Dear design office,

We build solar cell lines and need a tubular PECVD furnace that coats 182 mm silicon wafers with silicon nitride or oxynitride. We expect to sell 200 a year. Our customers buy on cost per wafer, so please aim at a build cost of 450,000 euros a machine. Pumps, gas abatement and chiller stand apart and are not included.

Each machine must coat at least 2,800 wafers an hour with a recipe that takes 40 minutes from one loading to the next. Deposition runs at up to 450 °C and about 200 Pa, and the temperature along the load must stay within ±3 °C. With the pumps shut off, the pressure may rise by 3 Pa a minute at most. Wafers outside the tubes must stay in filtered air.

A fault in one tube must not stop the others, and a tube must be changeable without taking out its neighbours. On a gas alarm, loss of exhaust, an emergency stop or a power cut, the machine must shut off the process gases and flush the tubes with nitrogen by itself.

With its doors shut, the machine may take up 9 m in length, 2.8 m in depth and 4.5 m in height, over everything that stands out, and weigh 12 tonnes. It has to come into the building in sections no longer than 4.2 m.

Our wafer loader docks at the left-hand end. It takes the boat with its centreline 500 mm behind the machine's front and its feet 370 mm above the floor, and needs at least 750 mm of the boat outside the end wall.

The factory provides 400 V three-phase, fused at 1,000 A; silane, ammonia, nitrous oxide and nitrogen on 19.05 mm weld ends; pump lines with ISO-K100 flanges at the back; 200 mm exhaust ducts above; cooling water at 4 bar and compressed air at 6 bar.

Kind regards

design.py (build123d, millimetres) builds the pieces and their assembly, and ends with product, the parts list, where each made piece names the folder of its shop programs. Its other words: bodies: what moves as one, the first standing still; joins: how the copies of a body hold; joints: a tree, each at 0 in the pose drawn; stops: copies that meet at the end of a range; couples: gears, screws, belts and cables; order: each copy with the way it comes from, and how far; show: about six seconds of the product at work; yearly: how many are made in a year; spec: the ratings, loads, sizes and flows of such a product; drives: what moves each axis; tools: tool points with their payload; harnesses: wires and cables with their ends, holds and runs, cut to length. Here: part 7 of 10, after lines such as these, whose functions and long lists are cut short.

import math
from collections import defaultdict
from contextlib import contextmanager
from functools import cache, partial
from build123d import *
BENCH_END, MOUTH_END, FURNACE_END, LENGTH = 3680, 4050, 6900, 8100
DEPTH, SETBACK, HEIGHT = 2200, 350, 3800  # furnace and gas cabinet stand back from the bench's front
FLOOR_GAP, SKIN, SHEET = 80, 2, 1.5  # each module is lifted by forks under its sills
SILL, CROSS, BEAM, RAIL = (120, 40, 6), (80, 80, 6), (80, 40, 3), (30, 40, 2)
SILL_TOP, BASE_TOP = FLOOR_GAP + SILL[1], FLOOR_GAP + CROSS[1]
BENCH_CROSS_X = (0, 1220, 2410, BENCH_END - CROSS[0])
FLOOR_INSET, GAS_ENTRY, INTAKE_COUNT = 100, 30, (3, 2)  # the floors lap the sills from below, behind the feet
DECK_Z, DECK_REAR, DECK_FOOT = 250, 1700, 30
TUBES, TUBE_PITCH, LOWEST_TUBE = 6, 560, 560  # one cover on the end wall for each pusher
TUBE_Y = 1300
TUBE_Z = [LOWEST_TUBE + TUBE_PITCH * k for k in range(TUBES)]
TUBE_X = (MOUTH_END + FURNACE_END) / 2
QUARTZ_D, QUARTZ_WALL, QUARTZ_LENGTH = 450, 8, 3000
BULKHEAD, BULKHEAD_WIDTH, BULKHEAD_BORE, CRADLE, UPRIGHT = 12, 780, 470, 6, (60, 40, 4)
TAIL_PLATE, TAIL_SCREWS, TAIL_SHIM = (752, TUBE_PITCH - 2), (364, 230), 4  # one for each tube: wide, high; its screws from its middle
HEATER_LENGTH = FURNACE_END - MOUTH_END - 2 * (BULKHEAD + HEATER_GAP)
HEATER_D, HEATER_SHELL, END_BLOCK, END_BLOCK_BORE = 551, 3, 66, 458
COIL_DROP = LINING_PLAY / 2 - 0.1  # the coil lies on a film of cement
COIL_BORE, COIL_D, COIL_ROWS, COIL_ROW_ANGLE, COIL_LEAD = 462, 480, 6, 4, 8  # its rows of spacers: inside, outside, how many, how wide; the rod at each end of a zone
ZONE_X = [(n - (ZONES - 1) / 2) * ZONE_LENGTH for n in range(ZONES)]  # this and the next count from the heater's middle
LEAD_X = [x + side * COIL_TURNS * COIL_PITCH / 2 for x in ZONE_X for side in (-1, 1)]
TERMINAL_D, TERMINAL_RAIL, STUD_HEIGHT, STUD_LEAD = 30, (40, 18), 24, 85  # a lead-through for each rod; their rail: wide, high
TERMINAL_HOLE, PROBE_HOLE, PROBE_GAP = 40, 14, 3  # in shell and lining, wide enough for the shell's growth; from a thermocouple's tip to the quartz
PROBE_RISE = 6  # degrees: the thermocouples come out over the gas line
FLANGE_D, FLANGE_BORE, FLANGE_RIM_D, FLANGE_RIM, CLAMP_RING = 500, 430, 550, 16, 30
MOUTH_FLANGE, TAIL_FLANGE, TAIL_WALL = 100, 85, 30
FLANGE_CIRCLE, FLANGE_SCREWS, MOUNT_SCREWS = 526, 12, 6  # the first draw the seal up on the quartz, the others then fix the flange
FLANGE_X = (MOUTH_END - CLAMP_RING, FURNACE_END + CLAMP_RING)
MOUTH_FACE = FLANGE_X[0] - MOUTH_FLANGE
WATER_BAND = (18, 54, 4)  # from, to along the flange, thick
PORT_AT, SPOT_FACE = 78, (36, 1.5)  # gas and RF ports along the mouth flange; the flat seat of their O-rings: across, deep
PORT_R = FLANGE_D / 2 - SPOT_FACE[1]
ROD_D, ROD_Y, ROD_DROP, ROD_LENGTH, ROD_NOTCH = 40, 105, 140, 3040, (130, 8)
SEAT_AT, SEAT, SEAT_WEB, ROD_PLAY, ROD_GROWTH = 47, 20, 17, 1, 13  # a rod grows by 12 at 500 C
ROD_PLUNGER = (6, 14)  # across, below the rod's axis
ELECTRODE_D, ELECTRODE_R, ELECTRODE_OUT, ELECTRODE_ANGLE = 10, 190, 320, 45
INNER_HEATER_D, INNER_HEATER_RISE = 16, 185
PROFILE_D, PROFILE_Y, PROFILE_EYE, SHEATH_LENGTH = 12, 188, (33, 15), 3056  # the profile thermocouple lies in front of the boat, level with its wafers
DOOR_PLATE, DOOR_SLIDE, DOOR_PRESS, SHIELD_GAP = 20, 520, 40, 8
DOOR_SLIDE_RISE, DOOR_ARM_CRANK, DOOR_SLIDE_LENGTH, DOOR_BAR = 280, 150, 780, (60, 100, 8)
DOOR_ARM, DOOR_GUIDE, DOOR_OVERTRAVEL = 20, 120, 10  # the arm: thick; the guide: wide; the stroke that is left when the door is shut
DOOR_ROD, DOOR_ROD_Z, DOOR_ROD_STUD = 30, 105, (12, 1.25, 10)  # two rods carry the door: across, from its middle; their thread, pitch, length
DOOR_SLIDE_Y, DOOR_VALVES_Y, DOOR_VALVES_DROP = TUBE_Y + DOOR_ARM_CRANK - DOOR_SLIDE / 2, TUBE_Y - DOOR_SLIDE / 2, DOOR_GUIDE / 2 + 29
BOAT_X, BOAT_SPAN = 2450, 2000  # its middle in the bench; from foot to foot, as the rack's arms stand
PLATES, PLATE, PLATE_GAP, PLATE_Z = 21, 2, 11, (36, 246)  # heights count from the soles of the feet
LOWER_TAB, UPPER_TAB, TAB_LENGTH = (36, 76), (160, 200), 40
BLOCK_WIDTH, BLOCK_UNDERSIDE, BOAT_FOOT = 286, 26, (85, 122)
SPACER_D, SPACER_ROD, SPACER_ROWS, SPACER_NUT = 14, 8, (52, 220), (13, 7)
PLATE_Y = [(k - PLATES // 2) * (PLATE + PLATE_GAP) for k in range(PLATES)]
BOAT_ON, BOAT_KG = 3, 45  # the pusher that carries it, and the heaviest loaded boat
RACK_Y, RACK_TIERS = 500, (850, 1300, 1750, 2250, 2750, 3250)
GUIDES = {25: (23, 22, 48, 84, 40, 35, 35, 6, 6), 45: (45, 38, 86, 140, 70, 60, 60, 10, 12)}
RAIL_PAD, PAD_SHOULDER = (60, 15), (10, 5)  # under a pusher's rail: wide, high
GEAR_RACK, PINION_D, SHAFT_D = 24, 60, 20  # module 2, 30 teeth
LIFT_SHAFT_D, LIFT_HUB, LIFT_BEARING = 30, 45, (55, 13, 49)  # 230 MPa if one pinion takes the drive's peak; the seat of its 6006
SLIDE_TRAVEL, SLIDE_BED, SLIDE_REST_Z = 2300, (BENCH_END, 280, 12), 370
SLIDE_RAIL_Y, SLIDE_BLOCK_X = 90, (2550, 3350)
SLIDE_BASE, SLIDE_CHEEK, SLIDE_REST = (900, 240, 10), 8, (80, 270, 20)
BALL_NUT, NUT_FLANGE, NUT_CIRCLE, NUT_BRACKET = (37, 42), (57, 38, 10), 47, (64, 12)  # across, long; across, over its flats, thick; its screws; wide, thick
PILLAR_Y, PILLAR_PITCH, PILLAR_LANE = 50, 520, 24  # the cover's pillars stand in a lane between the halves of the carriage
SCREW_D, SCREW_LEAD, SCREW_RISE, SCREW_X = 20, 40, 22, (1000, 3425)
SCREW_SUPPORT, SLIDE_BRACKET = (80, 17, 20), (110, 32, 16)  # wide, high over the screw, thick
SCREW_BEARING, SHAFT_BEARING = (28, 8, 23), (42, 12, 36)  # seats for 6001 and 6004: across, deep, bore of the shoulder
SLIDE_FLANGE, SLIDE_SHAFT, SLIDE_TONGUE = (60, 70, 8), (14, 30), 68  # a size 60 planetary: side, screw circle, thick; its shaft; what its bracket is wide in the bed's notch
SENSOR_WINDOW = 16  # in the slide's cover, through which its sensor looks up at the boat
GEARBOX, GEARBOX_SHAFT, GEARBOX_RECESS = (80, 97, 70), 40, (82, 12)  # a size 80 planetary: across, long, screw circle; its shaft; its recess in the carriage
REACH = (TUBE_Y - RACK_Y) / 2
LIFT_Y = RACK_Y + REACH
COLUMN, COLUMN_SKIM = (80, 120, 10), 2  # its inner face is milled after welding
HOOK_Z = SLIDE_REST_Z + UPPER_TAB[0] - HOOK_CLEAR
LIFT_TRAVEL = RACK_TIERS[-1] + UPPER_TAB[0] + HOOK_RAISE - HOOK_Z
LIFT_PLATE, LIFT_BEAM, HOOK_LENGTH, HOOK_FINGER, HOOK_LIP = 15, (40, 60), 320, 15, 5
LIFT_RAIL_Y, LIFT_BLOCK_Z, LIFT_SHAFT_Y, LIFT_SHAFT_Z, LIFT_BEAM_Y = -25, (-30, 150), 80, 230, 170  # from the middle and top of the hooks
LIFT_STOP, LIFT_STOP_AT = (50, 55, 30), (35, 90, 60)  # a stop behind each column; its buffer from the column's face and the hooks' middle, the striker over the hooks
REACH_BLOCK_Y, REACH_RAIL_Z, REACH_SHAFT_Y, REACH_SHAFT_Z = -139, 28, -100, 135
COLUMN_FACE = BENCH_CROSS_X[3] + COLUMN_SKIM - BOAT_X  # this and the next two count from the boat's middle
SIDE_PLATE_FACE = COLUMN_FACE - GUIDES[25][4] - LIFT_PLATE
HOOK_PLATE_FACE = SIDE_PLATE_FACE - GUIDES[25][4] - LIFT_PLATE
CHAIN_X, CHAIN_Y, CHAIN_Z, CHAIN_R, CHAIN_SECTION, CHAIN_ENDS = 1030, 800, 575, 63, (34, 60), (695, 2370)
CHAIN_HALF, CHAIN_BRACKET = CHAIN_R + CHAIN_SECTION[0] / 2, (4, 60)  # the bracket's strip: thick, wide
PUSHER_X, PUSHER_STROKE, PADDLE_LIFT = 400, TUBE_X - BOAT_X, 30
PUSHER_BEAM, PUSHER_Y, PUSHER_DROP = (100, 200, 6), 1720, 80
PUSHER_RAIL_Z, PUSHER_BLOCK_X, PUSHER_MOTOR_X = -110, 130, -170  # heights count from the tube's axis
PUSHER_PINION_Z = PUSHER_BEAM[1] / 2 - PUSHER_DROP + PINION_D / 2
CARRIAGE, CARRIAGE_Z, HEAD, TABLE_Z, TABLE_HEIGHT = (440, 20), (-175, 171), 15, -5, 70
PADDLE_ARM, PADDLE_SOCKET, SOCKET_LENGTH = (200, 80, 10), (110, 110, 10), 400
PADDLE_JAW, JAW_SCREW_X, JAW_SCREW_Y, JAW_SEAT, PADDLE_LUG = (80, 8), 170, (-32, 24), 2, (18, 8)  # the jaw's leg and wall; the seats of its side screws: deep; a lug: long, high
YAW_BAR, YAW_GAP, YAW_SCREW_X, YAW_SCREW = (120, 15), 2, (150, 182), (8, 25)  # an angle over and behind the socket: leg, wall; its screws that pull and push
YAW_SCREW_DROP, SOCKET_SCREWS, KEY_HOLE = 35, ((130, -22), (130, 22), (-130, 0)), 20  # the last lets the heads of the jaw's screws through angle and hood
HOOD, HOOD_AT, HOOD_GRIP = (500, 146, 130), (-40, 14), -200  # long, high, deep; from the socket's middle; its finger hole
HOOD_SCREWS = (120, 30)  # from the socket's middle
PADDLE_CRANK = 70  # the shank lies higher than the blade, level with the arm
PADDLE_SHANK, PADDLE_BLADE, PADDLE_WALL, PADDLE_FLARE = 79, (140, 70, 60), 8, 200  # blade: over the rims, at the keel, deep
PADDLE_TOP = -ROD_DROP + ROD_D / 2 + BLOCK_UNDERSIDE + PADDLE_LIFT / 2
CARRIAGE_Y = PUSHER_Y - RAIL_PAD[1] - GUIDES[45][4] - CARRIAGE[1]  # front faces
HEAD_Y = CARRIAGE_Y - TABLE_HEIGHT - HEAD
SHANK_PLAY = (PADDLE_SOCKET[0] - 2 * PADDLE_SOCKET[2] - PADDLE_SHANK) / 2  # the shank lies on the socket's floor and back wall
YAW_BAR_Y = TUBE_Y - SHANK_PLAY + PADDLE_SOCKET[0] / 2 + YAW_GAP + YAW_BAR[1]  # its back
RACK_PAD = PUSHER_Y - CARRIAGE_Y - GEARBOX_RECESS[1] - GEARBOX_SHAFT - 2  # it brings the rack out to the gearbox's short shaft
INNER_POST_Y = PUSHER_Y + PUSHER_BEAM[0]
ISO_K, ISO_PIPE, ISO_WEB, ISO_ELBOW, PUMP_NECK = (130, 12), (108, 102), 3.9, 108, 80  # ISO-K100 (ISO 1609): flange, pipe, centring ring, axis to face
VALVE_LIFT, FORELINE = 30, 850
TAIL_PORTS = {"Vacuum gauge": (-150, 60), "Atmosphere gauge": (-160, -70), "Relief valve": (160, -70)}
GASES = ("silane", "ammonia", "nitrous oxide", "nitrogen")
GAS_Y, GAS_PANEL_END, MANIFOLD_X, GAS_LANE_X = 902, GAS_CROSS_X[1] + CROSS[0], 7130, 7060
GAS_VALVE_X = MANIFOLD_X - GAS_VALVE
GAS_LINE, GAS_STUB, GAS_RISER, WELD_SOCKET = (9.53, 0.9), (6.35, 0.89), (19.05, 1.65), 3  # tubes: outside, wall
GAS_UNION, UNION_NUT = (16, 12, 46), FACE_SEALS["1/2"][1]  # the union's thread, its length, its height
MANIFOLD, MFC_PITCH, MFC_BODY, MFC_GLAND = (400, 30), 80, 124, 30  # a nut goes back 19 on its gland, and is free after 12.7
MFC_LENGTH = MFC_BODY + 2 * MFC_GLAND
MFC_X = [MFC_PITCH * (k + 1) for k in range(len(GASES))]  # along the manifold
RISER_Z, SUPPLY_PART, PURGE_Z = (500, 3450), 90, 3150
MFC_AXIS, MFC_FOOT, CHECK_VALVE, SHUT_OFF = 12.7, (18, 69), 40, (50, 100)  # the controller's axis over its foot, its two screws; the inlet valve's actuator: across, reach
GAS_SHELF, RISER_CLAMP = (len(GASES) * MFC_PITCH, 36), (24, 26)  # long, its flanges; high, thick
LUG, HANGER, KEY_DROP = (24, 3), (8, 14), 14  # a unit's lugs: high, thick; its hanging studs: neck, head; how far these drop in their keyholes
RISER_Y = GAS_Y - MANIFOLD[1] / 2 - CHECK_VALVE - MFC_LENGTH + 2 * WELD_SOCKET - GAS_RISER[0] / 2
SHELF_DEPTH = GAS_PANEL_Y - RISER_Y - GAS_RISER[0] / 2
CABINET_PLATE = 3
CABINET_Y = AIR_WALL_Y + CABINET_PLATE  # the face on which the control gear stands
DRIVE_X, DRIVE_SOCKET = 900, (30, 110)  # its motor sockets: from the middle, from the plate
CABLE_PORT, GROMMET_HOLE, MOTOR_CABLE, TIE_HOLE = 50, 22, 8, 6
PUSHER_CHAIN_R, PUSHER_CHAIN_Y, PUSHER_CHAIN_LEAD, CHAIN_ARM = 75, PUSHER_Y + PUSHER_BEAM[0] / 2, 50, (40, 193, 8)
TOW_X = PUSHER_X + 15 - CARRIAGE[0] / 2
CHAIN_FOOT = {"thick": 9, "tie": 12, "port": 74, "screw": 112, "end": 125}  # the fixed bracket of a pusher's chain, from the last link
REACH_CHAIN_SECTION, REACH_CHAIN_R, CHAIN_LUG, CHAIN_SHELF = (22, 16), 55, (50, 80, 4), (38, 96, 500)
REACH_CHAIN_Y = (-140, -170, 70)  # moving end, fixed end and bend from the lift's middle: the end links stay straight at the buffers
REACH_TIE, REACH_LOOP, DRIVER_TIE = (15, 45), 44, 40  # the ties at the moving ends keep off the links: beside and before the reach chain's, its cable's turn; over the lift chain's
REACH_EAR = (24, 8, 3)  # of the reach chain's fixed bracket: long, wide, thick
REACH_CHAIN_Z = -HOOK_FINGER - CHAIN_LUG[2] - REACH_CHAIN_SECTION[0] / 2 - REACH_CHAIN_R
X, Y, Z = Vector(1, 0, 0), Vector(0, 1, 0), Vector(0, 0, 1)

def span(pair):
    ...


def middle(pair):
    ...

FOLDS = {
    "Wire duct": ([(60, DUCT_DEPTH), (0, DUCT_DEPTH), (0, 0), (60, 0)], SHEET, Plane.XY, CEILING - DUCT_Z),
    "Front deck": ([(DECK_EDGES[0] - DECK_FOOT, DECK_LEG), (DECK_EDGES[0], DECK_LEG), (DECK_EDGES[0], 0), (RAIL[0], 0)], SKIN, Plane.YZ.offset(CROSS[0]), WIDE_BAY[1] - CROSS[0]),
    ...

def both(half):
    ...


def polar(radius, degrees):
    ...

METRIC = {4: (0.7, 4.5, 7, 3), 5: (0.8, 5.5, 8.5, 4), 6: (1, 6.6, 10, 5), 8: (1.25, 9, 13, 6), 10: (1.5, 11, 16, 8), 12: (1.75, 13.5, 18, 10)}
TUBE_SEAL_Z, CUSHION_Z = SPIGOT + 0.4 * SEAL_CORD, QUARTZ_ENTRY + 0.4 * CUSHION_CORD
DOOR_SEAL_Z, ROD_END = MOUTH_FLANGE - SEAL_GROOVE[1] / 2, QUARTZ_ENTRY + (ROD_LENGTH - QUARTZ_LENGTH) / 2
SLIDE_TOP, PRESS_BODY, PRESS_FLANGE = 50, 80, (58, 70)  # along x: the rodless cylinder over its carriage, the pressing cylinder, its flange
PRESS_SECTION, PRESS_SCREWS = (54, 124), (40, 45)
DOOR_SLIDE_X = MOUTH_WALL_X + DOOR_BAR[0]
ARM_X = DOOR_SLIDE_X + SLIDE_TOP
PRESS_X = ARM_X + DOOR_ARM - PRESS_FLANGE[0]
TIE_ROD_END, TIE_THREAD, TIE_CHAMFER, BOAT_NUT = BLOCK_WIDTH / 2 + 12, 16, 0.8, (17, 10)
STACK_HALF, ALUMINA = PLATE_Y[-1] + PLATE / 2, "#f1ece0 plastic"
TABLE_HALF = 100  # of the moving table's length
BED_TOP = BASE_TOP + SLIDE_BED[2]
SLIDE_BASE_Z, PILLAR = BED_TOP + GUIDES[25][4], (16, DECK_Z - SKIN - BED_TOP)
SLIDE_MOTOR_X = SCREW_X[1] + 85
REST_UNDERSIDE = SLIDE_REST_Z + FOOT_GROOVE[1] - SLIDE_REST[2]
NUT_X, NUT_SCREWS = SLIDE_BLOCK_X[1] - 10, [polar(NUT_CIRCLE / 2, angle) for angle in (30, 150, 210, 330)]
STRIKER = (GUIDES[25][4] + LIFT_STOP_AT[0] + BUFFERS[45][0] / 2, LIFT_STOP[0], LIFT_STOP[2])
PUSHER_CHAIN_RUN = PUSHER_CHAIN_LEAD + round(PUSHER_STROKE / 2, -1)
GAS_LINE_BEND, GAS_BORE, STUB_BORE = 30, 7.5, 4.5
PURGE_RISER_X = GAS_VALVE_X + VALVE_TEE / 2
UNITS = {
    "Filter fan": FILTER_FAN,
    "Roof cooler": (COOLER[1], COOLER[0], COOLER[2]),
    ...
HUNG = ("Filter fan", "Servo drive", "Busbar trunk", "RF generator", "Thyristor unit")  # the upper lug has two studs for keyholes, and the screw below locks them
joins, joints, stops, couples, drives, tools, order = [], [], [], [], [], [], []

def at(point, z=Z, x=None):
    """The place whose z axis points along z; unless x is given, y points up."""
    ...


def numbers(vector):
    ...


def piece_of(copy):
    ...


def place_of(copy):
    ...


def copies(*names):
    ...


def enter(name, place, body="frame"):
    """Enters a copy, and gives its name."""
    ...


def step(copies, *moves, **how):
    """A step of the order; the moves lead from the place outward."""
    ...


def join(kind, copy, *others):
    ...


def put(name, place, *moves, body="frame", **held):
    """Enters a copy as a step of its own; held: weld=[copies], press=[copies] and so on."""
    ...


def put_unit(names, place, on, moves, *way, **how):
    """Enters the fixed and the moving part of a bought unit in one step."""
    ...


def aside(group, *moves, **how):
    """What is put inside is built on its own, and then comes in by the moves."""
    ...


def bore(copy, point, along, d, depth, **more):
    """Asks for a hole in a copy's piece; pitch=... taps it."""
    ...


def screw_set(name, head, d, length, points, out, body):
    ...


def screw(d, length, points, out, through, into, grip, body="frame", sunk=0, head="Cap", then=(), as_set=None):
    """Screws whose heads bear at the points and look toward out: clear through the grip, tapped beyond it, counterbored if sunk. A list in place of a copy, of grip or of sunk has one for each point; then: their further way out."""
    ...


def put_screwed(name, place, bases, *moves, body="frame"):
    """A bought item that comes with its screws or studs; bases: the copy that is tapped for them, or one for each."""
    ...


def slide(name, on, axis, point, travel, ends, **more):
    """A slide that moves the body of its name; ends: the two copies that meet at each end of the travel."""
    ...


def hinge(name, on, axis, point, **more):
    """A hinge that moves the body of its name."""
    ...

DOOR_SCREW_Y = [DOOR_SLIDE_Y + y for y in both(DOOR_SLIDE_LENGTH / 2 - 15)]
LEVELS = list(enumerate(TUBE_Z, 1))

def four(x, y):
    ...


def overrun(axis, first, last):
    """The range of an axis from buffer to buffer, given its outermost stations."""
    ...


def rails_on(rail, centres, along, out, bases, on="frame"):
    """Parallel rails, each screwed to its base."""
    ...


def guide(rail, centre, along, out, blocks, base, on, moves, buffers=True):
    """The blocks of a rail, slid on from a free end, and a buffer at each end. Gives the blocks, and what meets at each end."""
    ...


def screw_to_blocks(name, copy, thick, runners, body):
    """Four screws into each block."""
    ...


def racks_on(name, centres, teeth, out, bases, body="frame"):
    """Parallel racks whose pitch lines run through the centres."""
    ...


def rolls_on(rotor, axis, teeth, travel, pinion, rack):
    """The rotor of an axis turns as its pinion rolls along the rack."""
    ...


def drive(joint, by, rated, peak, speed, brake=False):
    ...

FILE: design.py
def boat_slide(frame):
    """Brings boats in and out through the end wall."""
    axis, rotor = Vector(0, RACK_Y, BED_TOP + SCREW_RISE), "slide screw"
    with aside("slide", X * (BENCH_END + 100)):
        bed = put("Slide bed", Pos(0, RACK_Y, BASE_TOP))
        runners, ends = [], None
        lines, midway = [Vector(0, RACK_Y + y, BED_TOP) for y in both(SLIDE_RAIL_Y)], X * (middle(SLIDE_BLOCK_X) - SLIDE_TRAVEL / 2)
        rails_on("Slide rail", [line + midway for line in lines], X, Z, [bed, bed])
        for line in lines:
            pair, meet = guide("Slide rail", line + midway, X, Z, [line + X * x for x in SLIDE_BLOCK_X], bed, "frame", "slide", buffers=not ends)
            runners, ends = runners + pair, ends or meet
        with aside("ball screw", Z * 80):
            spindle, nut = enter("Slide screw", at(axis + X * SCREW_X[0], X), rotor), enter("Slide nut", at(axis + X * NUT_X, X), "slide")
            step([spindle, nut])
            supports = []
            for x, out in zip(SCREW_X, (-X, X)):
                rings = put_unit(("Screw bearing outer ring", "Screw bearing inner ring"), at(axis + X * x, out), "frame", rotor, out * 60)
                join("press", rings[1], spindle)
                supports.append(put("Screw support", at(axis + X * x, out), out * 60, press=[rings[0]]))
            coupling = put("Slide coupling", at(axis + X * (SLIDE_MOTOR_X - SLIDE_SHAFT[1] - 2), X), X * 40, body=rotor, press=[spindle])
            with aside("slide motor", X * 60):
                bracket = put("Slide motor bracket", at(axis + X * SLIDE_MOTOR_X, X))
                motor = put_unit(("Slide motor case", "Slide motor shaft"), at(axis + X * SLIDE_MOTOR_X, X), "frame", rotor, X * 60)
                screw(5, 20, [axis + (SLIDE_MOTOR_X + SLIDE_FLANGE[2], y, z) for y, z in four(*polar(SLIDE_FLANGE[1] / 2, 45))], X, motor[:1], bracket, SLIDE_FLANGE[2])
            join("press", motor[1], coupling)
        seat = SCREW_SUPPORT[1] - 7
        spots = [axis + (x, side * half, seat) for side in both(1) for x, half in ((SCREW_X[0] - 10, 28), (SCREW_X[1] + 10, 28), (SLIDE_MOTOR_X - 8, 44))]
        screw(6, 40, spots, Z, [[*supports, bracket] * 2], bed, SCREW_RISE + seat, sunk=[7, 7, SLIDE_BRACKET[1] - seat] * 2, as_set="Screw support screws")
        with aside("slide carriage", Z * 80):
            bases = [enter(name, Pos(middle(SLIDE_BLOCK_X), RACK_Y, SLIDE_BASE_Z), "slide") for name in ("Slide base", "Rear slide base")]
            step(bases)
            cheeks = [put("Slide cheek", at((BOAT_X, RACK_Y + y, SLIDE_BASE_Z), -Y), Y * y, body="slide", weld=[base]) for base, y in zip(bases, both((SLIDE_BASE[1] + SLIDE_CHEEK) / 2))]
            rests = [put("Slide rest", Pos(BOAT_X + x, RACK_Y, REST_UNDERSIDE), Z * 30, body="slide", weld=cheeks) for x in both(BOAT_SPAN / 2)]
            yoke = put("Nut bracket", place_of(nut), X * 100, body="slide", weld=bases[:1])
        screw_to_blocks("Slide", [base for base in bases for x in SLIDE_BLOCK_X] * 4, SLIDE_BASE[2], runners, "slide")
        screw(5, 20, [axis + (NUT_X + NUT_FLANGE[2], y, z) for y, z in NUT_SCREWS], X, [nut], yoke, NUT_FLANGE[2], "slide", then=[X * BALL_NUT[1], Z * 80])
        sensor = put("Slide sensor", Pos(14, RACK_Y - 34, BED_TOP), Z * 30)
        bore(bed, place_of(sensor).position, -Z, 8, SLIDE_BED[2], pitch=1.25)
        for x in (800, 2900):  # for eye bolts
            bore(bed, (x, RACK_Y + 45, BED_TOP), -Z, 12, SLIDE_BED[2], pitch=1.75)
    spots = [Vector(x + CROSS[0] / 2, RACK_Y + y, BED_TOP) for x, y in zip(BENCH_CROSS_X, (60, -50, 50, -70))]
    screw(8, 20, spots, Z, [bed], [frame.member_at(spot - Z * 20) for spot in spots], SLIDE_BED[2], then=[Z * 300])
    slide("slide", "frame", X, place_of(runners[0]).position, overrun("slide", -SLIDE_TRAVEL, 0), ends)
    hinge(rotor, "frame", -X, axis + X * SCREW_X[1])
    couples.append({"follows": rotor, "drive": "slide", "ratio": 360 / SCREW_LEAD, "between": [spindle, nut], "unit": True})
    drive("slide", motor, 510, 1400, 200)  # 1.27 N m through 3:1 on a lead of 40; the peak is limited to the coupling's 10 N m
    tools.append({"on": rests[1], "at": [BOAT_X, RACK_Y, SLIDE_REST_Z], "payload_kg": BOAT_KG})


def slide_cover():
    along = range(20, SLIDE_BED[0], PILLAR_PITCH)
    feet = [Vector(x, RACK_Y + PILLAR_Y * (x in along[1:]), BED_TOP) for x in along]
    step([enter("Cover pillar", Pos(foot)) for foot in feet], Z * 300)
    cover, sensor = put("Slide cover", Pos(0, RACK_Y, DECK_Z), X * (BENCH_END + 100)), place_of("Slide sensor-1").position
    bore(cover, (sensor.X, sensor.Y, DECK_Z), -Z, SENSOR_WINDOW, SKIN)
    screw(8, 90, [Vector(foot.X, foot.Y, DECK_Z) for foot in feet], Z, [cover], "Slide bed-1", DECK_Z - BED_TOP, then=[Z * 200], as_set="Slide cover screws")


def gearmotor(name, cheek, spot, body, bolt, half, as_set=None):
    """A hollow-shaft gearmotor on the inside of a left cheek."""
    motor = put_unit((f"{name} motor case", f"{name} motor hub"), at(spot, X), body, f"{body} shaft", X * 30, Z * 200)
    screw(*bolt, [spot + (-6, y, z) for y, z in four(half, half)], -X, [cheek], motor[0], 6, body, sunk=LIFT_PLATE - 6, as_set=as_set)
    return motor


def cross_shaft(name, motor, cheek, centre, faces, body):
    """A shaft through the gearmotor and a bearing in the right cheek, with a pinion at each end. faces: inside the cheeks, under the racks."""
    rotor = f"{body} shaft"
    bearing, seat, pinion = ("Lift bearing", LIFT_BEARING, "Lift pinion") if name == "Lift" else ("Shaft bearing", SHAFT_BEARING, "Pinion")
    rings = put_unit((f"{bearing} outer ring", f"{bearing} inner ring"), at(centre + X * (faces[0] + LIFT_PLATE - seat[1]), X), body, rotor, X * 30)
    join("press", rings[0], cheek)
    pinions = [put(pinion, at(centre + X * side * faces[1], X * -side), Y * 80, body=rotor) for side in both(1)]
    put(f"{name} shaft", at(centre, X), X * 2 * (faces[1] + COLUMN[0]), body=rotor, press=[motor[1], rings[1], *pinions])
    return pinions


def tow(name, place, base, body, *then):
    """Screws the moving bracket of a chain to the piece that tows it."""
    put_screwed(name, place, base, Plane(place).z_dir * 40, *then, body=body)


def reach_chain(face, shelf):
    bend = face + (GUIDES[25][4] / 2, REACH_CHAIN_Y[2], REACH_CHAIN_Z)
    chain = put("Reach chain", at(bend, -X, -Z), X * 800, Z * HEIGHT, body="lift")
    screw(4, 6, [(bend.X + (REACH_CHAIN_SECTION[1] + REACH_EAR[1]) / 2, LIFT_Y + REACH_CHAIN_Y[1] + REACH_EAR[0] / 2, place_of(shelf).position.Z)], -Z, [shelf], chain, FOLDS["Chain shelf"][1], "lift")


def manipulator(frame):
    """Lifts boats between two columns, and reaches forward to slide and rack or back to the paddles."""
    hook, names = Vector(BOAT_X, LIFT_Y, HOOK_Z), {-1: "Left", 1: "Right"}
    runners, ends, racks = {}, {}, {}
    for side in both(1):
        line, column = hook + (side * COLUMN_FACE, LIFT_RAIL_Y, 0), frame.columns[side]
        midway = line + Z * (middle(LIFT_BLOCK_Z) + LIFT_TRAVEL / 2)
        rails_on("Lift rail", [midway], Z, X * -side, [column])
        runners[side], _ = guide("Lift rail", midway, Z, X * -side, [line + Z * z for z in LIFT_BLOCK_Z], column, "frame", "lift", buffers=False)
        [racks[side]] = racks_on("Lift rack", [hook + (side * COLUMN_FACE, LIFT_SHAFT_Y - PINION_D / 2, LIFT_SHAFT_Z + LIFT_TRAVEL / 2)], Y, X * -side, [column])
    buffers = [put("Large buffer", at(seat, out), out * 20, Y * 80) for seat, out in frame.lift_stops]
    slide("lift", "frame", Z, place_of(runners[-1][0]).position, overrun("lift", 0, LIFT_TRAVEL), [("Lift striker-1", copy) for copy in buffers[:2]])
    sides, carriers, tracks = {}, {}, {}
    for side in both(1):
        face, inward = hook + X * side * SIDE_PLATE_FACE, X * -side
        with aside(f"{names[side].lower()} lift side", inward * 150, -Y * 5, inward * 350, Y * 5, inward * 300, Z * HEIGHT):
            sides[side] = put(f"{names[side]} side plate", at(face + X * (side - 1) * LIFT_PLATE / 2, X), body="lift")
            put("Lift striker", Pos(face + (side * (LIFT_PLATE + STRIKER[0] / 2), *LIFT_STOP_AT[1:])), -inward * 30, body="lift", weld=[sides[side]])
            if side < 0:
                put("Chain driver", Pos(CHAIN_X, CHAIN_Y, CHAIN_ENDS[0]), -X * 30, body="lift", weld=[sides[side]])
                corner = face + (0, REACH_CHAIN_Y[1] - 45 + CHAIN_SHELF[2], REACH_CHAIN_Z - REACH_CHAIN_R - REACH_CHAIN_SECTION[0] / 2 - FOLDS["Chain shelf"][1])
                shelf = put("Chain shelf", at(corner, -Y), X * 30, body="lift", weld=[sides[side]])
            spot = face + (0, REACH_BLOCK_Y, REACH_RAIL_Z)
            rails_on("Reach rail", [spot], Y, inward, [sides[side]], "lift")
            carriers[side], ends[side] = guide("Reach rail", spot, Y, inward, [spot], sides[side], "lift", "reach", side < 0)
            [tracks[side]] = racks_on("Reach rack", [face + (0, REACH_SHAFT_Y, REACH_SHAFT_Z - PINION_D / 2)], Z, inward, [sides[side]], "lift")
            if side < 0:
                motor = gearmotor("Lift", sides[side], face + (0, LIFT_SHAFT_Y, LIFT_SHAFT_Z), "lift", (8, 20), 40)
        for runner in runners[side]:
            screw_to_blocks("Manipulator", sides[side], LIFT_PLATE, [runner], "lift")
    reach_chain(hook - X * SIDE_PLATE_FACE, shelf)
    tie = hook + (0, LIFT_BEAM_Y, LIFT_SHAFT_Z)
    pinions = cross_shaft("Lift", motor, sides[1], hook + (0, LIFT_SHAFT_Y, LIFT_SHAFT_Z), (SIDE_PLATE_FACE, COLUMN_FACE), "lift")
    beam = put("Lift beam", Pos(tie), Y * 250, body="lift")
    for side in both(1):
        screw(8, 30, [tie + (side * (SIDE_PLATE_FACE + LIFT_PLATE), 0, z) for z in both(18)], X * side, [sides[side]], beam, LIFT_PLATE, "lift", then=[X * side * 400, Z * HEIGHT], as_set="Lift beam screws")
    rolls_on("lift shaft", "lift", Y, Z, pinions[0], racks[-1])
    drive("lift", motor, 3390, 10000, 230, brake=True)  # 3.18 N m x 40 x 0.8 on a radius of 30

    loop = Vector(CHAIN_X, CHAIN_Y, 0)
    chain = put("Lift chain", at(loop + Z * CHAIN_Z, -Y), Y * 100, -X * 300, Z * HEIGHT)
    screw(5, 10, [loop + (CHAIN_HALF + CHAIN_BRACKET[0], 0, CHAIN_ENDS[1] - CHAIN_BRACKET[1] / 2)], X, ["Chain hanger-1"], chain, CHAIN_BRACKET[0], head="Button")
    tow("Chain end", at(loop + (-CHAIN_HALF, 0, CHAIN_ENDS[0] - CHAIN_ARM[0] / 2), X, Z), "Chain driver-1", "lift", Z * HEIGHT)

    with aside("hooks", Y * 560):
        bridge = put("Hook bridge", at(hook + (-HOOK_PLATE_FACE, -REACH_SHAFT_Y, REACH_SHAFT_Z), X), body="reach")
        cheeks = {s: put(f"{names[s]} hook plate", at(hook + X * (s * (HOOK_PLATE_FACE + LIFT_PLATE / 2) - LIFT_PLATE / 2), X), X * s * 30, body="reach", weld=[bridge]) for s in both(1)}
        fingers = [put("Hook finger", at(hook + X * s * HOOK_PLATE_FACE, Z, X * -s), -Z * 30, body="reach", weld=[cheeks[s]]) for s in both(1)]
        lug = put("Chain lug", Pos(hook + (-HOOK_PLATE_FACE - 2, REACH_CHAIN_Y[0] - REACH_TIE[1] - 8, -HOOK_FINGER)), -Z * 30, body="reach", weld=[cheeks[-1]])
        tow("Reach chain end", at(hook + (GUIDES[25][4] / 2 - SIDE_PLATE_FACE, REACH_CHAIN_Y[0] + 8, -HOOK_FINGER - CHAIN_LUG[2]), -Z, -Y), lug, "reach")
        motor = gearmotor("Reach", cheeks[-1], hook + (-HOOK_PLATE_FACE, REACH_SHAFT_Y, REACH_SHAFT_Z), "reach", (6, 16), polar(GEARBOX[2] / 2, 45)[0], "Gearbox screws")
        pinions = cross_shaft("Reach", motor, cheeks[1], hook + (0, REACH_SHAFT_Y, REACH_SHAFT_Z), (HOOK_PLATE_FACE, SIDE_PLATE_FACE), "reach")
    for side in both(1):
        screw_to_blocks("Manipulator", cheeks[side], LIFT_PLATE, carriers[side], "reach")
    slide("reach", "lift", Y, place_of(carriers[-1][0]).position, overrun("reach", *both(REACH)), ends[-1])
    rolls_on("reach shaft", "reach", Z, Y, pinions[0], tracks[-1])
    drive("reach", motor, 340, 1000, 300)  # 0.64 N m x 20 x 0.8 on a radius of 30
    tools.append({"on": fingers[0], "at": numbers(hook), "payload_kg": BOAT_KG})


def pusher_ways(beams):
    """The rail, rack and chain of each pusher. The chain lies on the beam, and the cables come to it through the beam from the cabinet."""
    rails_on("Pusher rail", [place_of(pad).position - Y * RAIL_PAD[1] for pad in copies("Rail pad")], X, -Y, copies("Rail pad"))
    racks_on("Pusher rack", [place_of(pad).position - Y * RACK_PAD for pad in copies("Rack pad")], Z, -Y, copies("Rack pad"))
    starts = [Vector(TOW_X - PUSHER_CHAIN_LEAD, PUSHER_CHAIN_Y, z - PUSHER_DROP + PUSHER_BEAM[1] / 2) for z in TUBE_Z]
    for z, start, beam in zip(TUBE_Z, starts, beams):
        put_screwed("Pusher chain", at(start + Z * (PUSHER_CHAIN_R + CHAIN_SECTION[0] / 2), -Y, -Z), beam, Z * 60, X * BENCH_END)
        bore(beam, start + X * (PUSHER_CHAIN_RUN + CHAIN_FOOT["port"]), -Z, CABLE_PORT, PUSHER_BEAM[2])
        port = Vector(DRIVE_X, CABINET_Y, z - PUSHER_DROP)
        bore(beam, (port.X, INNER_POST_Y, port.Z), -Y, CABLE_PORT, PUSHER_BEAM[2])
        bore("Mounting plate-1", port, -Y, CABLE_PORT, CABINET_PLATE)
    put("Cable sleeve", at((DRIVE_X, CABINET_Y, TUBE_Z[0] - PUSHER_DROP), Y), Y * 100, snap=["Mounting plate-1"])


def yaw_screws(bar, socket, body):
    """A twelfth of a turn at one end moves the boat's far foot by 1."""
    (d, length), thick, face = YAW_SCREW, YAW_BAR[1], place_of(bar).position - (0, YAW_BAR[1] + YAW_GAP, YAW_SCREW_DROP)
    (pitch, clear), (pulls, pushes) = METRIC[d][:2], ([face + X * x for x in both(half)] for half in YAW_SCREW_X)
    for pull, push in zip(pulls, pushes):
        bore(socket, pull, -Y, d, PADDLE_SOCKET[2], pitch=pitch)
        bore(bar, pull + Y * (YAW_GAP + thick), -Y, clear, thick)
        bore(bar, push + Y * (YAW_GAP + thick), -Y, d, thick, pitch=pitch)
    heads = [*[pull + Y * (YAW_GAP + thick) for pull in pulls], *[push + Y * length for push in pushes]]
    step([screw_set("Yaw screws", "Cap", d, length, heads, Y, body)], Y * (length + 2))


def pusher(k, z):
    """Runs the paddle into its tube, and lowers it to land the boat."""
    name, lift, rotor = f"pusher {k}", f"paddle lift {k}", f"pusher {k} pinion"
    home = Vector(PUSHER_X, PUSHER_Y, z)
    line = home + (0, -RAIL_PAD[1], PUSHER_RAIL_Z)
    runners, ends = guide("Pusher rail", line + X * PUSHER_STROKE / 2, X, -Y, [line + X * x for x in both(PUSHER_BLOCK_X)], f"Rail pad-{k}", "frame", name)
    face, head_face = Vector(PUSHER_X, CARRIAGE_Y, z), Vector(PUSHER_X, HEAD_Y, z)
    with aside(f"carriage {k}", -Y * 150):
        carriage = put("Pusher carriage", at(face, -Y), body=name)
        chain_arm = put("Chain arm", Pos(TOW_X, CARRIAGE_Y + 6, z + CARRIAGE_Z[1]), Z * 30, body=name, weld=[carriage])
        spindle = Vector(PUSHER_MOTOR_X, 0, PUSHER_PINION_Z)
        motor = put_unit(("Pusher motor case", "Pusher motor shaft"), at(face + spindle + Y * GEARBOX_RECESS[1], -Y), name, rotor, -Y * 120)
        screw(6, 16, [face + spindle + (x, CARRIAGE[1], up) for x, up in four(*polar(GEARBOX[2] / 2, 45))], Y, [carriage], motor[0], CARRIAGE[1] - GEARBOX_RECESS[1], name, as_set="Gearbox screws")
        pinion = put("Pinion", at(home + spindle - Y * RACK_PAD, -Y), Y * 50, body=rotor, press=[motor[1]])
        table = put_unit(("Paddle lift case", "Paddle lift table"), at(face + Z * TABLE_Z, -Y), name, lift, -Y * 30)
        screw(12, 55, [face + (x, -40, TABLE_Z - PADDLE_LIFT / 2 + up) for x, up in four(55, TABLE_HALF + PADDLE_LIFT)], -Y, [table[0]], carriage, 40, name, sunk=15, as_set="Lift table screws")
    screw_to_blocks("Pusher", carriage, CARRIAGE[1], runners, name)
    tow("Chain end", Pos(TOW_X + CHAIN_ARM[0] / 2, PUSHER_CHAIN_Y, z + CARRIAGE_Z[1] + CHAIN_ARM[2]), chain_arm, name)
    shank_top = z + PADDLE_TOP + PADDLE_CRANK
    bore_centre, (leg, wall) = Vector(PUSHER_X, TUBE_Y - SHANK_PLAY, shank_top - PADDLE_SHANK / 2 + SHANK_PLAY), YAW_BAR
    bar_top = bore_centre.Z + PADDLE_SOCKET[1] / 2 + wall
    with aside(f"paddle head {k}", -Y * 15):
        head = put("Paddle head", at(head_face, -Y), body=lift)
        arm = put("Paddle arm", at((PUSHER_X, HEAD_Y, bar_top - leg / 2), -Y), -Y * 30, body=lift, weld=[head])
        bar = put("Yaw bar", at((PUSHER_X, YAW_BAR_Y, bar_top), -Z), -Y * 30, body=lift, weld=[arm])
        socket = put("Paddle socket", at(bore_centre - X * SOCKET_LENGTH / 2, X), -Z * 30, body=lift)
        # Shims at these three screws set the paddle's height, pitch and roll; the screws of the yaw bar set and lock its offset and yaw.
        screw(12, 25, [(PUSHER_X + x, bore_centre.Y + y, bar_top) for x, y in SOCKET_SCREWS], Z, [bar], socket, wall, lift, as_set="Socket screws")
        yaw_screws(bar, socket, lift)
    screw(12, 35, [head_face + (x, 0, TABLE_Z + up) for x in (-60, 0, 60) for up in both(TABLE_HALF - 15)], -Y, [head], table[1], HEAD, lift, as_set="Paddle head screws")
    paddle = put("Paddle", Pos(PUSHER_X, TUBE_Y, z + PADDLE_TOP), X * (BENCH_END - PUSHER_X + SOCKET_LENGTH), body=lift)
    corner = Vector(PUSHER_X, TUBE_Y - PADDLE_SHANK / 2 - PADDLE_JAW[1], shank_top + PADDLE_JAW[1])
    jaw = put("Paddle jaw", at(corner, -X, Y), X * (SOCKET_LENGTH + 10), Z * 20, -Y * 100, body=lift)
    proud = 16 - PADDLE_SOCKET[2] - 2 * SHANK_PLAY + PADDLE_JAW[1]  # the tips bear on the jaw before the heads seat
    tops = [(PUSHER_X + x, TUBE_Y + y) for x in both(JAW_SCREW_X) for y in JAW_SCREW_Y]
    for spot in tops:
        bore(bar, (*spot, bar_top), -Z, KEY_HOLE, wall)
    screw(10, 16, [(*spot, corner.Z + 16) for spot in tops], Z, [], socket, proud, lift, as_set="Jaw top screws")
    seats = [Vector(PUSHER_X + x, corner.Y, bore_centre.Z) for x in both(JAW_SCREW_X)]
    for seat in seats:
        bore(jaw, seat, Y, 10.2, JAW_SEAT)
    screw(10, 16, [seat - Y * (16 - JAW_SEAT) for seat in seats], -Y, [], socket, proud - JAW_SEAT, lift, head="Button", as_set="Jaw side screws")
    front = bore_centre - Y * (PADDLE_SOCKET[0] / 2 + SHEET)
    hood = put("Pusher hood", at(front + (HOOD_AT[0], 0, HOOD_AT[1]), -Y), -Y * (HOOD[2] + 20), body=lift)
    screw(5, 10, [front + (x, 0, up) for x, up in four(*HOOD_SCREWS)], -Y, [hood], socket, SHEET, lift, head="Button", as_set="Hood screws")
    slide(name, "frame", X, place_of(runners[0]).position, overrun("pusher", 0, PUSHER_STROKE), ends, after={f"door press {k}": DOOR_PRESS, f"door slide {k}": DOOR_SLIDE})
    slide(lift, name, Z, face + (0, -44, TABLE_Z), (-PADDLE_LIFT, 0), (table[::-1], table[::-1]))
    rolls_on(rotor, name, Z, X, pinion, f"Pusher rack-{k}")
    drive(name, motor, 720, 2150, 500)  # 2.39 N m x 10 x 0.9 on a radius of 30
    drive(lift, table, 2870, 8600, 20, brake=True)  # 1.27 N m x 2 x 0.9 on a lead of 5
    tools.append({"on": paddle, "at": [BOAT_X, TUBE_Y, z + PADDLE_TOP], "payload_kg": BOAT_KG})
    if k == BOAT_ON:
        boat(Vector(BOAT_X, TUBE_Y, z + PADDLE_TOP - BLOCK_UNDERSIDE), paddle, lift)

def boat(soles, paddle, body):
    """The plates are stacked on ceramic rods and spacers; at each end a tie rod clamps the tabs of each pole between graphite blocks."""
    ends = {"Front": -X, "Rear": X}
    with aside("boat", Z * 40, X * (BENCH_END - BOAT_X + BOAT_SPAN)):
        feet = [enter(f"{end} foot block", at(soles + out * BOAT_SPAN / 2, out), body) for end, out in ends.items()]
        step(feet)
        for k, y in enumerate(PLATE_Y):
            place = at(soles + Y * y, Y if k % 2 else -Y)
            with aside(f"boat plate {k + 1}", Z * PLATE_Z[1]):
                put("Wafer pins", place, -Y * 10, body=body, press=[put("Boat plate", place, body=body)])
        for end, out in ends.items():
            for kind, tab in (("foot", LOWER_TAB), ("head", UPPER_TAB)):
                put(f"{end} {kind} connectors", at(soles + out * BOAT_SPAN / 2 + Z * middle(tab), out), out * 60, body=body)
        for z, way in zip(SPACER_ROWS, (-Z, Z)):
            put("Plate spacers", at(soles + Z * z, Y), way * 70, body=body)
            put("Spacer rods", at(soles + Z * z, Y), -Y * BLOCK_WIDTH, body=body)
            for out in (-Y, Y):
                put("Spacer nuts", at(soles + Z * z + out * STACK_HALF, out), out * 20, body=body)
        ties = [soles + (x, 0, middle(tab)) for x in both(BOAT_SPAN / 2) for tab in (LOWER_TAB, UPPER_TAB)]
        step([enter("Tie rod", at(spot, Y), body) for spot in ties], -Y * 2 * TIE_ROD_END)
        for out in (-Y, Y):
            step([enter("Boat nut", at(spot + out * BLOCK_WIDTH / 2, out), body) for spot in ties], out * 20)
        put("Wafer", at(soles + (0, PLATE_Y[-1] - PLATE / 2, middle(PLATE_Z)), -Y), Z * 250, body=body, rests=[f"Wafer pins-{PLATES}"])
    for foot in feet:
        join("rests", foot, paddle)


# ---------------------------------------------------------------- tubes and their doors
def door_slides(bars):
    """The rodless cylinders, each across both bars."""
    for k, z in LEVELS:
        centre = Vector(DOOR_SLIDE_X, DOOR_SLIDE_Y, z + DOOR_SLIDE_RISE)
        step([enter("Door slide cylinder", at(centre, X)), enter("Door slide carriage", at(centre + Y * DOOR_SLIDE / 2, X), f"door slide {k}")], X * 400)
    spots = [(DOOR_SLIDE_X + 37, y, z + DOOR_SLIDE_RISE + up) for y in DOOR_SCREW_Y for up in both(45) for z in TUBE_Z]
    screw(8, 45, spots, X, [copies("Door slide cylinder") * 4], [bar for bar in bars for _ in range(2 * TUBES)], 37, sunk=11, as_set="Door slide screws")


def tube_door(k, z):
    """One cylinder brings the door across the mouth, the other presses it on its O-ring."""
    across, press = f"door slide {k}", f"door press {k}"
    line = Vector(DOOR_SLIDE_X, TUBE_Y + DOOR_ARM_CRANK, z + DOOR_SLIDE_RISE)
    rodless = [f"Door slide cylinder-{k}", f"Door slide carriage-{k}"]
    with aside(f"tube door {k}", X * 400):
        arm = put("Door arm", at((ARM_X, TUBE_Y, z), X), body=across)
        put("Door guide bushes", place_of(arm), X * 40, body=across, press=[arm])
        cylinder = put_unit(("Door press cylinder", "Door press rod"), at((PRESS_X, TUBE_Y, z), X), across, press, X * 80)
        screw(8, 25, [(PRESS_X + PRESS_FLANGE[1], TUBE_Y + y, z + up) for y, up in four(*PRESS_SCREWS)], X, cylinder[:1], arm, span(PRESS_FLANGE), across, as_set="Door press screws")
    screw(8, 30, [(ARM_X + DOOR_ARM, line.Y + y, line.Z + up) for y, up in four(70, 45)], X, [arm], rodless[1], DOOR_ARM, across, as_set="Door arm screws")
    with aside(f"door plate {k}", X * 300):
        door = put("Tube door", at((MOUTH_FACE, TUBE_Y, z), -X), body=press)
        put("Door heat shield", at((MOUTH_FACE + SHIELD_GAP, TUBE_Y, z), X), X * 20, body=press, weld=[door])
        put("Door guide rods", at((MOUTH_FACE - DOOR_PLATE, TUBE_Y, z), -X), -X * 20, body=press)
    bore(door, (MOUTH_FACE - DOOR_PLATE, TUBE_Y, z), X, 20, 14, pitch=1.5)
    for up in both(DOOR_ROD_Z):
        bore(door, (MOUTH_FACE - DOOR_PLATE, TUBE_Y, z + up), X, DOOR_ROD_STUD[0], DOOR_ROD_STUD[2] + 3, pitch=DOOR_ROD_STUD[1])
    eye_bolt_hole(door, MOUTH_FACE - 8, z)
    slide(across, "frame", -Y, line, (0, DOOR_SLIDE), (rodless[::-1], rodless[::-1]), after={press: DOOR_PRESS})
    slide(press, across, -X, (PRESS_X, TUBE_Y, z), (0, DOOR_PRESS), ((door, f"Mouth flange-{k}"), cylinder[::-1]))
    drive(across, rodless, 480, 560, 300)  # 6 and 7 bar on a bore of 32
    drive(press, cylinder, 750, 880, 50)  # the same on a bore of 40


def heater(k, z):
    centre, wall = Vector(TUBE_X, TUBE_Y, z), (HEATER_D - COIL_D) / 2
    with aside(f"heater {k}", X * (HEATER_LENGTH + 50)):  # glue: refractory cement
        lining = put("Heater insulation", at(centre, X))
        coil = put("Heating coil", at(centre - Z * COIL_DROP, X), Z * COIL_DROP, X * HEATER_LENGTH, glue=[lining])  # it is bedded on its lowest row of spacers
        blanket = put("Heater blanket", at(centre, X), X * HEATER_LENGTH, glue=[lining])
        shell = put("Heater shell", at(centre, X), X * HEATER_LENGTH)
        for copy, d in ((shell, TERMINAL_HOLE), (blanket, TERMINAL_D), (lining, TERMINAL_D)):
            for x in LEAD_X:
                bore(copy, centre + (x, HEATER_D / 2, 0), -Y, d, wall + 2)
        put("Coil terminal", at(centre + Y * COIL_D / 2, Y), Y * 60, glue=[lining], weld=[coil])  # its conductors are TIG-welded to the lead rods
        for out in (-X, X):
            end = put("Heater end block", at(centre + out * (HEATER_LENGTH / 2 - END_BLOCK), out), out * 100, glue=[lining])
            put("Fibre collar", at(centre + out * HEATER_LENGTH / 2, out), out * 30, glue=[end])
    out = Vector(0, *polar(1, 180 - PROBE_RISE))
    for x in ZONE_X:
        skin = centre + X * x + out * HEATER_D / 2
        bore(shell, skin, -out, 8, HEATER_SHELL + 1, pitch=1)
        for copy in (blanket, lining):
            bore(copy, skin, -out, PROBE_HOLE, wall + 1)
        put("Thermocouple", at(skin, out), out * 60)


def eye_bolt_hole(copy, x, z):
    """In the top of a flange or door, for lifting it"""
    bore(copy, (x, TUBE_Y, z + FLANGE_D / 2), -Z, 8, 18, pitch=METRIC[8][0])


def flange(name, k, place, fitting, fitting_at):
    """Clamp ring, both seals and the water-cooled flange of one end of a tube, with the fitting that is welded to it."""
    plane = Plane(place)
    out = plane.z_dir
    put("Clamp ring", place, out * 150)
    put("Tube seal", place * Pos(0, 0, TUBE_SEAL_Z), out * 100)
    with aside(f"{name.lower()} {k}", out * 150):
        body = put(name, place)
        band = put("Water band", place, out * 100, weld=[body])
        for side in (-Y, Y):
            bore(band, plane.origin + out * middle(WATER_BAND) + side * (FLANGE_D / 2 + WATER_BAND[2]), -side, 9.73, WATER_BAND[2] + 1, pitch=0.907)  # G1/8
        put(fitting, place * Pos(0, 0, fitting_at), out * 80, weld=[body])
        put("End face seal", place * Pos(0, 0, CUSHION_Z), -out * 60)


def screw_flanges(flanges, clamps, bulkheads):
    """At one end of all tubes, the seals are drawn up on the quartz, and then the flanges are fixed."""
    planes = [Plane(place_of(copy)) for copy in flanges]
    for label, count, length, through, into, grip in (("Seal screws", FLANGE_SCREWS, 35, [flanges], clamps, FLANGE_RIM), ("Flange screws", MOUNT_SCREWS, 55, [flanges, clamps], bulkheads, FLANGE_RIM + CLAMP_RING)):
        spots = [plane.from_local_coords((*polar(FLANGE_CIRCLE / 2, 360 * (n + 0.5) / count), FLANGE_RIM)) for n in range(count) for plane in planes]
        screw(8, length, spots, planes[0].z_dir, [layer * count for layer in through], into * count, grip, as_set=label)


def radial_port(mouth, centre, out, d, depth):
    """A tapped hole under a spot face; gives the place of its fitting."""
    bore(mouth, centre + out * FLANGE_D / 2, -out, *SPOT_FACE)
    bore(mouth, centre + out * PORT_R, -out, d, depth, pitch=1.5)
    return at(centre + out * PORT_R, out)


def process_tube(k, z):
    centre, mouth, tail = Vector(TUBE_X, TUBE_Y, z), f"Mouth flange-{k}", f"Tail flange-{k}"
    put("Tube seal", place_of(mouth) * Pos(0, 0, DOOR_SEAL_Z), -X * 30, snap=[mouth])
    ports, wall = Vector(FLANGE_X[0] - PORT_AT, TUBE_Y, z), (FLANGE_D - FLANGE_BORE) / 2
    for side, name in ((-1, "Short"), (1, "Long")):  # the near rod feeds the front foot, the far one the rear foot
        # A rod goes in through the mouth: its tip finds the tail flange's pocket, and its near end drops into the open cradle.
        line = centre + (ROD_GROWTH / 2, side * ROD_Y, -ROD_DROP)
        tilt = {"at": numbers(line + ((ROD_LENGTH + ROD_GROWTH) / 2, 0, -ROD_PLUNGER[1])), "axis": numbers(Y), "angle": 0.25}
        rod = enter("Support rod", at(line, X * side))
        step([rod], -X * 30, Z * 12, -X * ROD_LENGTH, turn=tilt)
        across, down = polar(1, ELECTRODE_ANGLE)
        out = Vector(0, side * across, -down)
        with aside(f"{name.lower()} electrode {k}", Z * 9.5, -out * (ELECTRODE_OUT - ELECTRODE_R), -X * QUARTZ_LENGTH):
            lead = put(f"{name} electrode", at(ports + out * ELECTRODE_R, X.cross(out), X))
            put(f"{name} sleeve", at(ports + out * ELECTRODE_R, X), X * QUARTZ_LENGTH)
            put("Boat contact", at((TUBE_X + side * BOAT_SPAN / 2, line.Y, line.Z), X * side), X * 100, weld=[lead])
        put("RF feedthrough", radial_port(mouth, ports, out, 24, wall), out * 120, crimp=[lead])
    eye_bolt_hole(mouth, ports.X, z)
    eye_bolt_hole(tail, FLANGE_X[1] + TAIL_FLANGE - TAIL_WALL / 2, z)
    outside = Vector(FLANGE_X[1] + TAIL_FLANGE, TUBE_Y, z)
    for name, spot, d, travel in (("Inner heater", (0, INNER_HEATER_RISE), 24, ROD_LENGTH + 50), ("Profile thermocouple", (-PROFILE_Y, 0), 16, ROD_LENGTH + 50), *[(*item, 16, 30) for item in TAIL_PORTS.items()]):
        bore(tail, outside + (0, *spot), -X, d, TAIL_WALL, pitch=1.5)
        put(name, at(outside + (0, *spot), X), X * travel)
    put("Gas union", radial_port(mouth, ports, -Y, GAS_UNION[0], GAS_UNION[1] + 5), -Y * 60)
    bore(mouth, ports - Y * PORT_R, Y, GAS_BORE, wall)


def tail_plates(frame):
    faces = [Vector(FURNACE_END, TUBE_Y, z) for z in TUBE_Z]
    shims = put("Tail shims", at(faces[0] - X * (BULKHEAD + TAIL_SHIM), X), X * 50)
    for face in faces:
        put("Tail plate", at(face, X), X * 50)
    pattern = [(0, y, up * TAIL_SCREWS[1]) for y in both(TAIL_SCREWS[0]) for up in (-1, 0, 1)]
    spots, layers = [face + spot for spot in pattern for face in faces], [copies("Tail plate") * len(pattern), shims]
    screw(8, 25, spots, X, layers, [frame.member_at(spot - X * UPRIGHT[0]) for spot in spots], BULKHEAD + TAIL_SHIM, as_set="Tail plate screws")


def furnace_tubes(frame):
    for k, z in LEVELS:
        heater(k, z)
    tail_plates(frame)
    for k, z in LEVELS:
        put("Quartz tube", at((TUBE_X, TUBE_Y, z), X), X * QUARTZ_LENGTH)
        flange("Mouth flange", k, at((FLANGE_X[0], TUBE_Y, z), -X), "Rod seat", SEAT_AT)
        flange("Tail flange", k, at((FLANGE_X[1], TUBE_Y, z), X), "Pump neck", TAIL_FLANGE)
    screw_flanges(copies("Mouth flange"), copies("Clamp ring")[::2], [frame.bulkhead] * TUBES)
    screw_flanges(copies("Tail flange"), copies("Clamp ring")[1::2], copies("Tail plate"))
    for k, z in LEVELS:
        process_tube(k, z)
    with aside("gas lines", -Y * 200, -X * (FURNACE_END - BENCH_END)):
        lines = {k: enter("Gas line", Pos(FLANGE_X[0] - PORT_AT, GAS_Y, z)) for k, z in LEVELS}
        step(lines.values())
        put("Gas line clips", Pos(0, GAS_Y, 0), X * (FURNACE_END - MOUTH_END))
    for k, line in lines.items():
        join("weld", line, f"Gas union-{k}")
    return lines


# ---------------------------------------------------------------- vacuum, gas, air, water and power
def vacuum_line(k, z, back):
    """Tail flange, throttling valve, and the hose through the cabinet's back; the dry pumps stand apart."""
    neck = Vector(FLANGE_X[1] + TAIL_FLANGE + PUMP_NECK, TUBE_Y, z)
    centre, name = neck + X * (ISO_WEB + ISO_ELBOW), f"vacuum valve {k}"
    outlet = centre + Y * ISO_ELBOW
    put("Centring ring", at(neck, X), X * 30)
    valve = put_unit(("Vacuum valve body", "Vacuum valve poppet"), at(centre, X, -Z), "frame", name, X * 300)
    put("Centring ring", at(outlet, Y), Y * 30)
    bore(back, (centre.X, DEPTH, z), -Y, ISO_K[0] + 4, SHEET)
    put("Foreline hose", at(outlet + Y * ISO_WEB, Y), Y * FORELINE)
    slide(name, "frame", X, centre, (0, VALVE_LIFT), (valve[::-1], valve[::-1]))
    drive(name, valve, 1500, 2000, 30)


def clamp_vacuum_lines():
    """Two claw clamps above and two below, on both flanges of each valve."""
    for out in (-X, Y):
        for side, valve in ((Z, "Vacuum valve body-1"), (-Z, f"Vacuum valve body-{TUBES}")):
            for part, back in (("Claw bolts", -5), ("Claw nuts", 23)):
                put(part, at(place_of(valve).position + out * ISO_ELBOW, out, side.cross(out)), out * back, side * 50, X * 400)


def gas_system(frame, lines):
    """Orbital-welded: four supplies rise in front of the panel, and each tube draws on them through its flow controllers. Nitrogen has no inlet valve: after an alarm it purges every tube through a fifth riser, past the shut process valves."""
    start, branches = MANIFOLD_X, defaultdict(list)
    socket_y, shelves = GAS_Y - MANIFOLD[1] / 2 + WELD_SOCKET, copies("Gas shelf")
    mfc_y = socket_y - CHECK_VALVE - MFC_LENGTH / 2
    for k, z in LEVELS:
        with aside(f"gas stick {k}", X * 10, -Y * 150, Z * 15, X * (LENGTH - FURNACE_END)):
            manifold = put("Gas manifold", Pos(start, GAS_Y, z))
            valve = put("Process valve", Pos(GAS_VALVE_X, GAS_Y, z), -X * 20, weld=[manifold])
            checks = put("Check valves", at((start, socket_y, z), -Y), -Y * 20, weld=[manifold])
            meters = [put("Flow controller", at((start + x, mfc_y, z), Y), -Y * 20, weld=[checks]) for x in MFC_X]
        join("weld", valve, lines[k])
        for x, meter in zip(MFC_X, meters):
            branches[x].append(meter)
    with aside("purge stick", -Y * 150, X * (LENGTH - FURNACE_END)):
        manifold = put("Gas manifold", Pos(start, GAS_Y, PURGE_Z))
        bypass = put("Alarm purge valve", Pos(GAS_VALVE_X, GAS_Y, PURGE_Z), -X * 20, weld=[manifold])
        for gas, x in zip(GASES, MFC_X):
            branches[x].append(put("Purge feed valve" if gas == "nitrogen" else "Purge valve", at((start + x, socket_y, PURGE_Z), -Y), -Y * 20, weld=[manifold]))
    lugs = [(start + x, GAS_Y - MANIFOLD[1] / 2, z + 20) for x in (MFC_PITCH / 2, MFC_X[-1] - MFC_PITCH / 2) for z in (*TUBE_Z, PURGE_Z)]
    screw(6, 35, lugs, -Y, [copies("Gas manifold") * 2], frame.panel, MANIFOLD[1], as_set="Manifold screws")
    feet = [(start + x + side * MFC_FOOT[0], mfc_y + side * MFC_FOOT[1], z - MFC_AXIS - CABINET_PLATE) for side in both(0.5) for z in TUBE_Z for x in MFC_X]
    screw(4, 8, feet, -Z, [[shelf for shelf in shelves[1:] for x in MFC_X] * 2], copies("Flow controller") * 2, CABINET_PLATE, then=[-Z * GAS_SHELF[1], -Y * 250], as_set="Controller screws")
    for gas, x in zip(GASES, MFC_X):
        foot = Vector(start + x, RISER_Y, RISER_Z[0])
        with aside(f"{gas} supply", -Y * 60, Z * 40, X * (LENGTH - FURNACE_END)):
            riser = last = put("Gas riser", Pos(foot))
            put("Pressure sensor", Pos(foot + Z * span(RISER_Z)), Z * 20, weld=[riser])
            for n, name in enumerate(("Gas filter", "Gas regulator", *["Inlet valve"] * (gas != "nitrogen"), "Hand valve"), 1):
                last = put(name, Pos(foot - Z * n * SUPPLY_PART), -Z * 20, weld=[last])
        join("weld", riser, *branches[x])
        for z in (*TUBE_Z, PURGE_Z):
            bore(riser, (foot.X, RISER_Y + GAS_RISER[0] / 2, z), -Y, GAS_STUB[0], 4, ream=True)
    restrictors = put("Purge restrictors", at((PURGE_RISER_X, socket_y, 0), -Y), -Y * 280, weld=copies("Process valve"))
    foot = Pos(PURGE_RISER_X, RISER_Y, RISER_Z[0])
    put_screwed("Purge riser clamps", foot, "Front partition-1", X * 20, -Y * 150)
    with aside("purge riser", -Y * 60, X * (LENGTH - FURNACE_END)):
        riser = put("Gas riser", foot)
        put("Riser caps", foot, -Y * 30, weld=[riser])
    join("weld", riser, bypass, restrictors)
    for shelf in shelves[::3]:
        put_screwed("Riser clamp", at(place_of(shelf).position + (0, -SHELF_DEPTH, RISER_CLAMP[0] / 2 - GAS_SHELF[1]), -Y), shelf, -Y * 150)
    for x in MFC_X:
        bore(frame.floor, (start + x, RISER_Y, FLOOR_GAP), -Z, GAS_ENTRY, SKIN)


def lug_spots(unit):
    return [Plane(place_of(unit)).from_local_coords((0, y, LUG[1])) for y in both((UNITS[piece_of(unit)][1] + LUG[0]) / 2)]


def lug_seats(units, sheet):
    """For each screw of these units: where its head bears, what it holds, what it goes into, and its grip."""
    return [(spot, unit, sheet, LUG[1]) for unit in units for spot in lug_spots(unit)[: 1 if piece_of(unit) in HUNG else 2]]
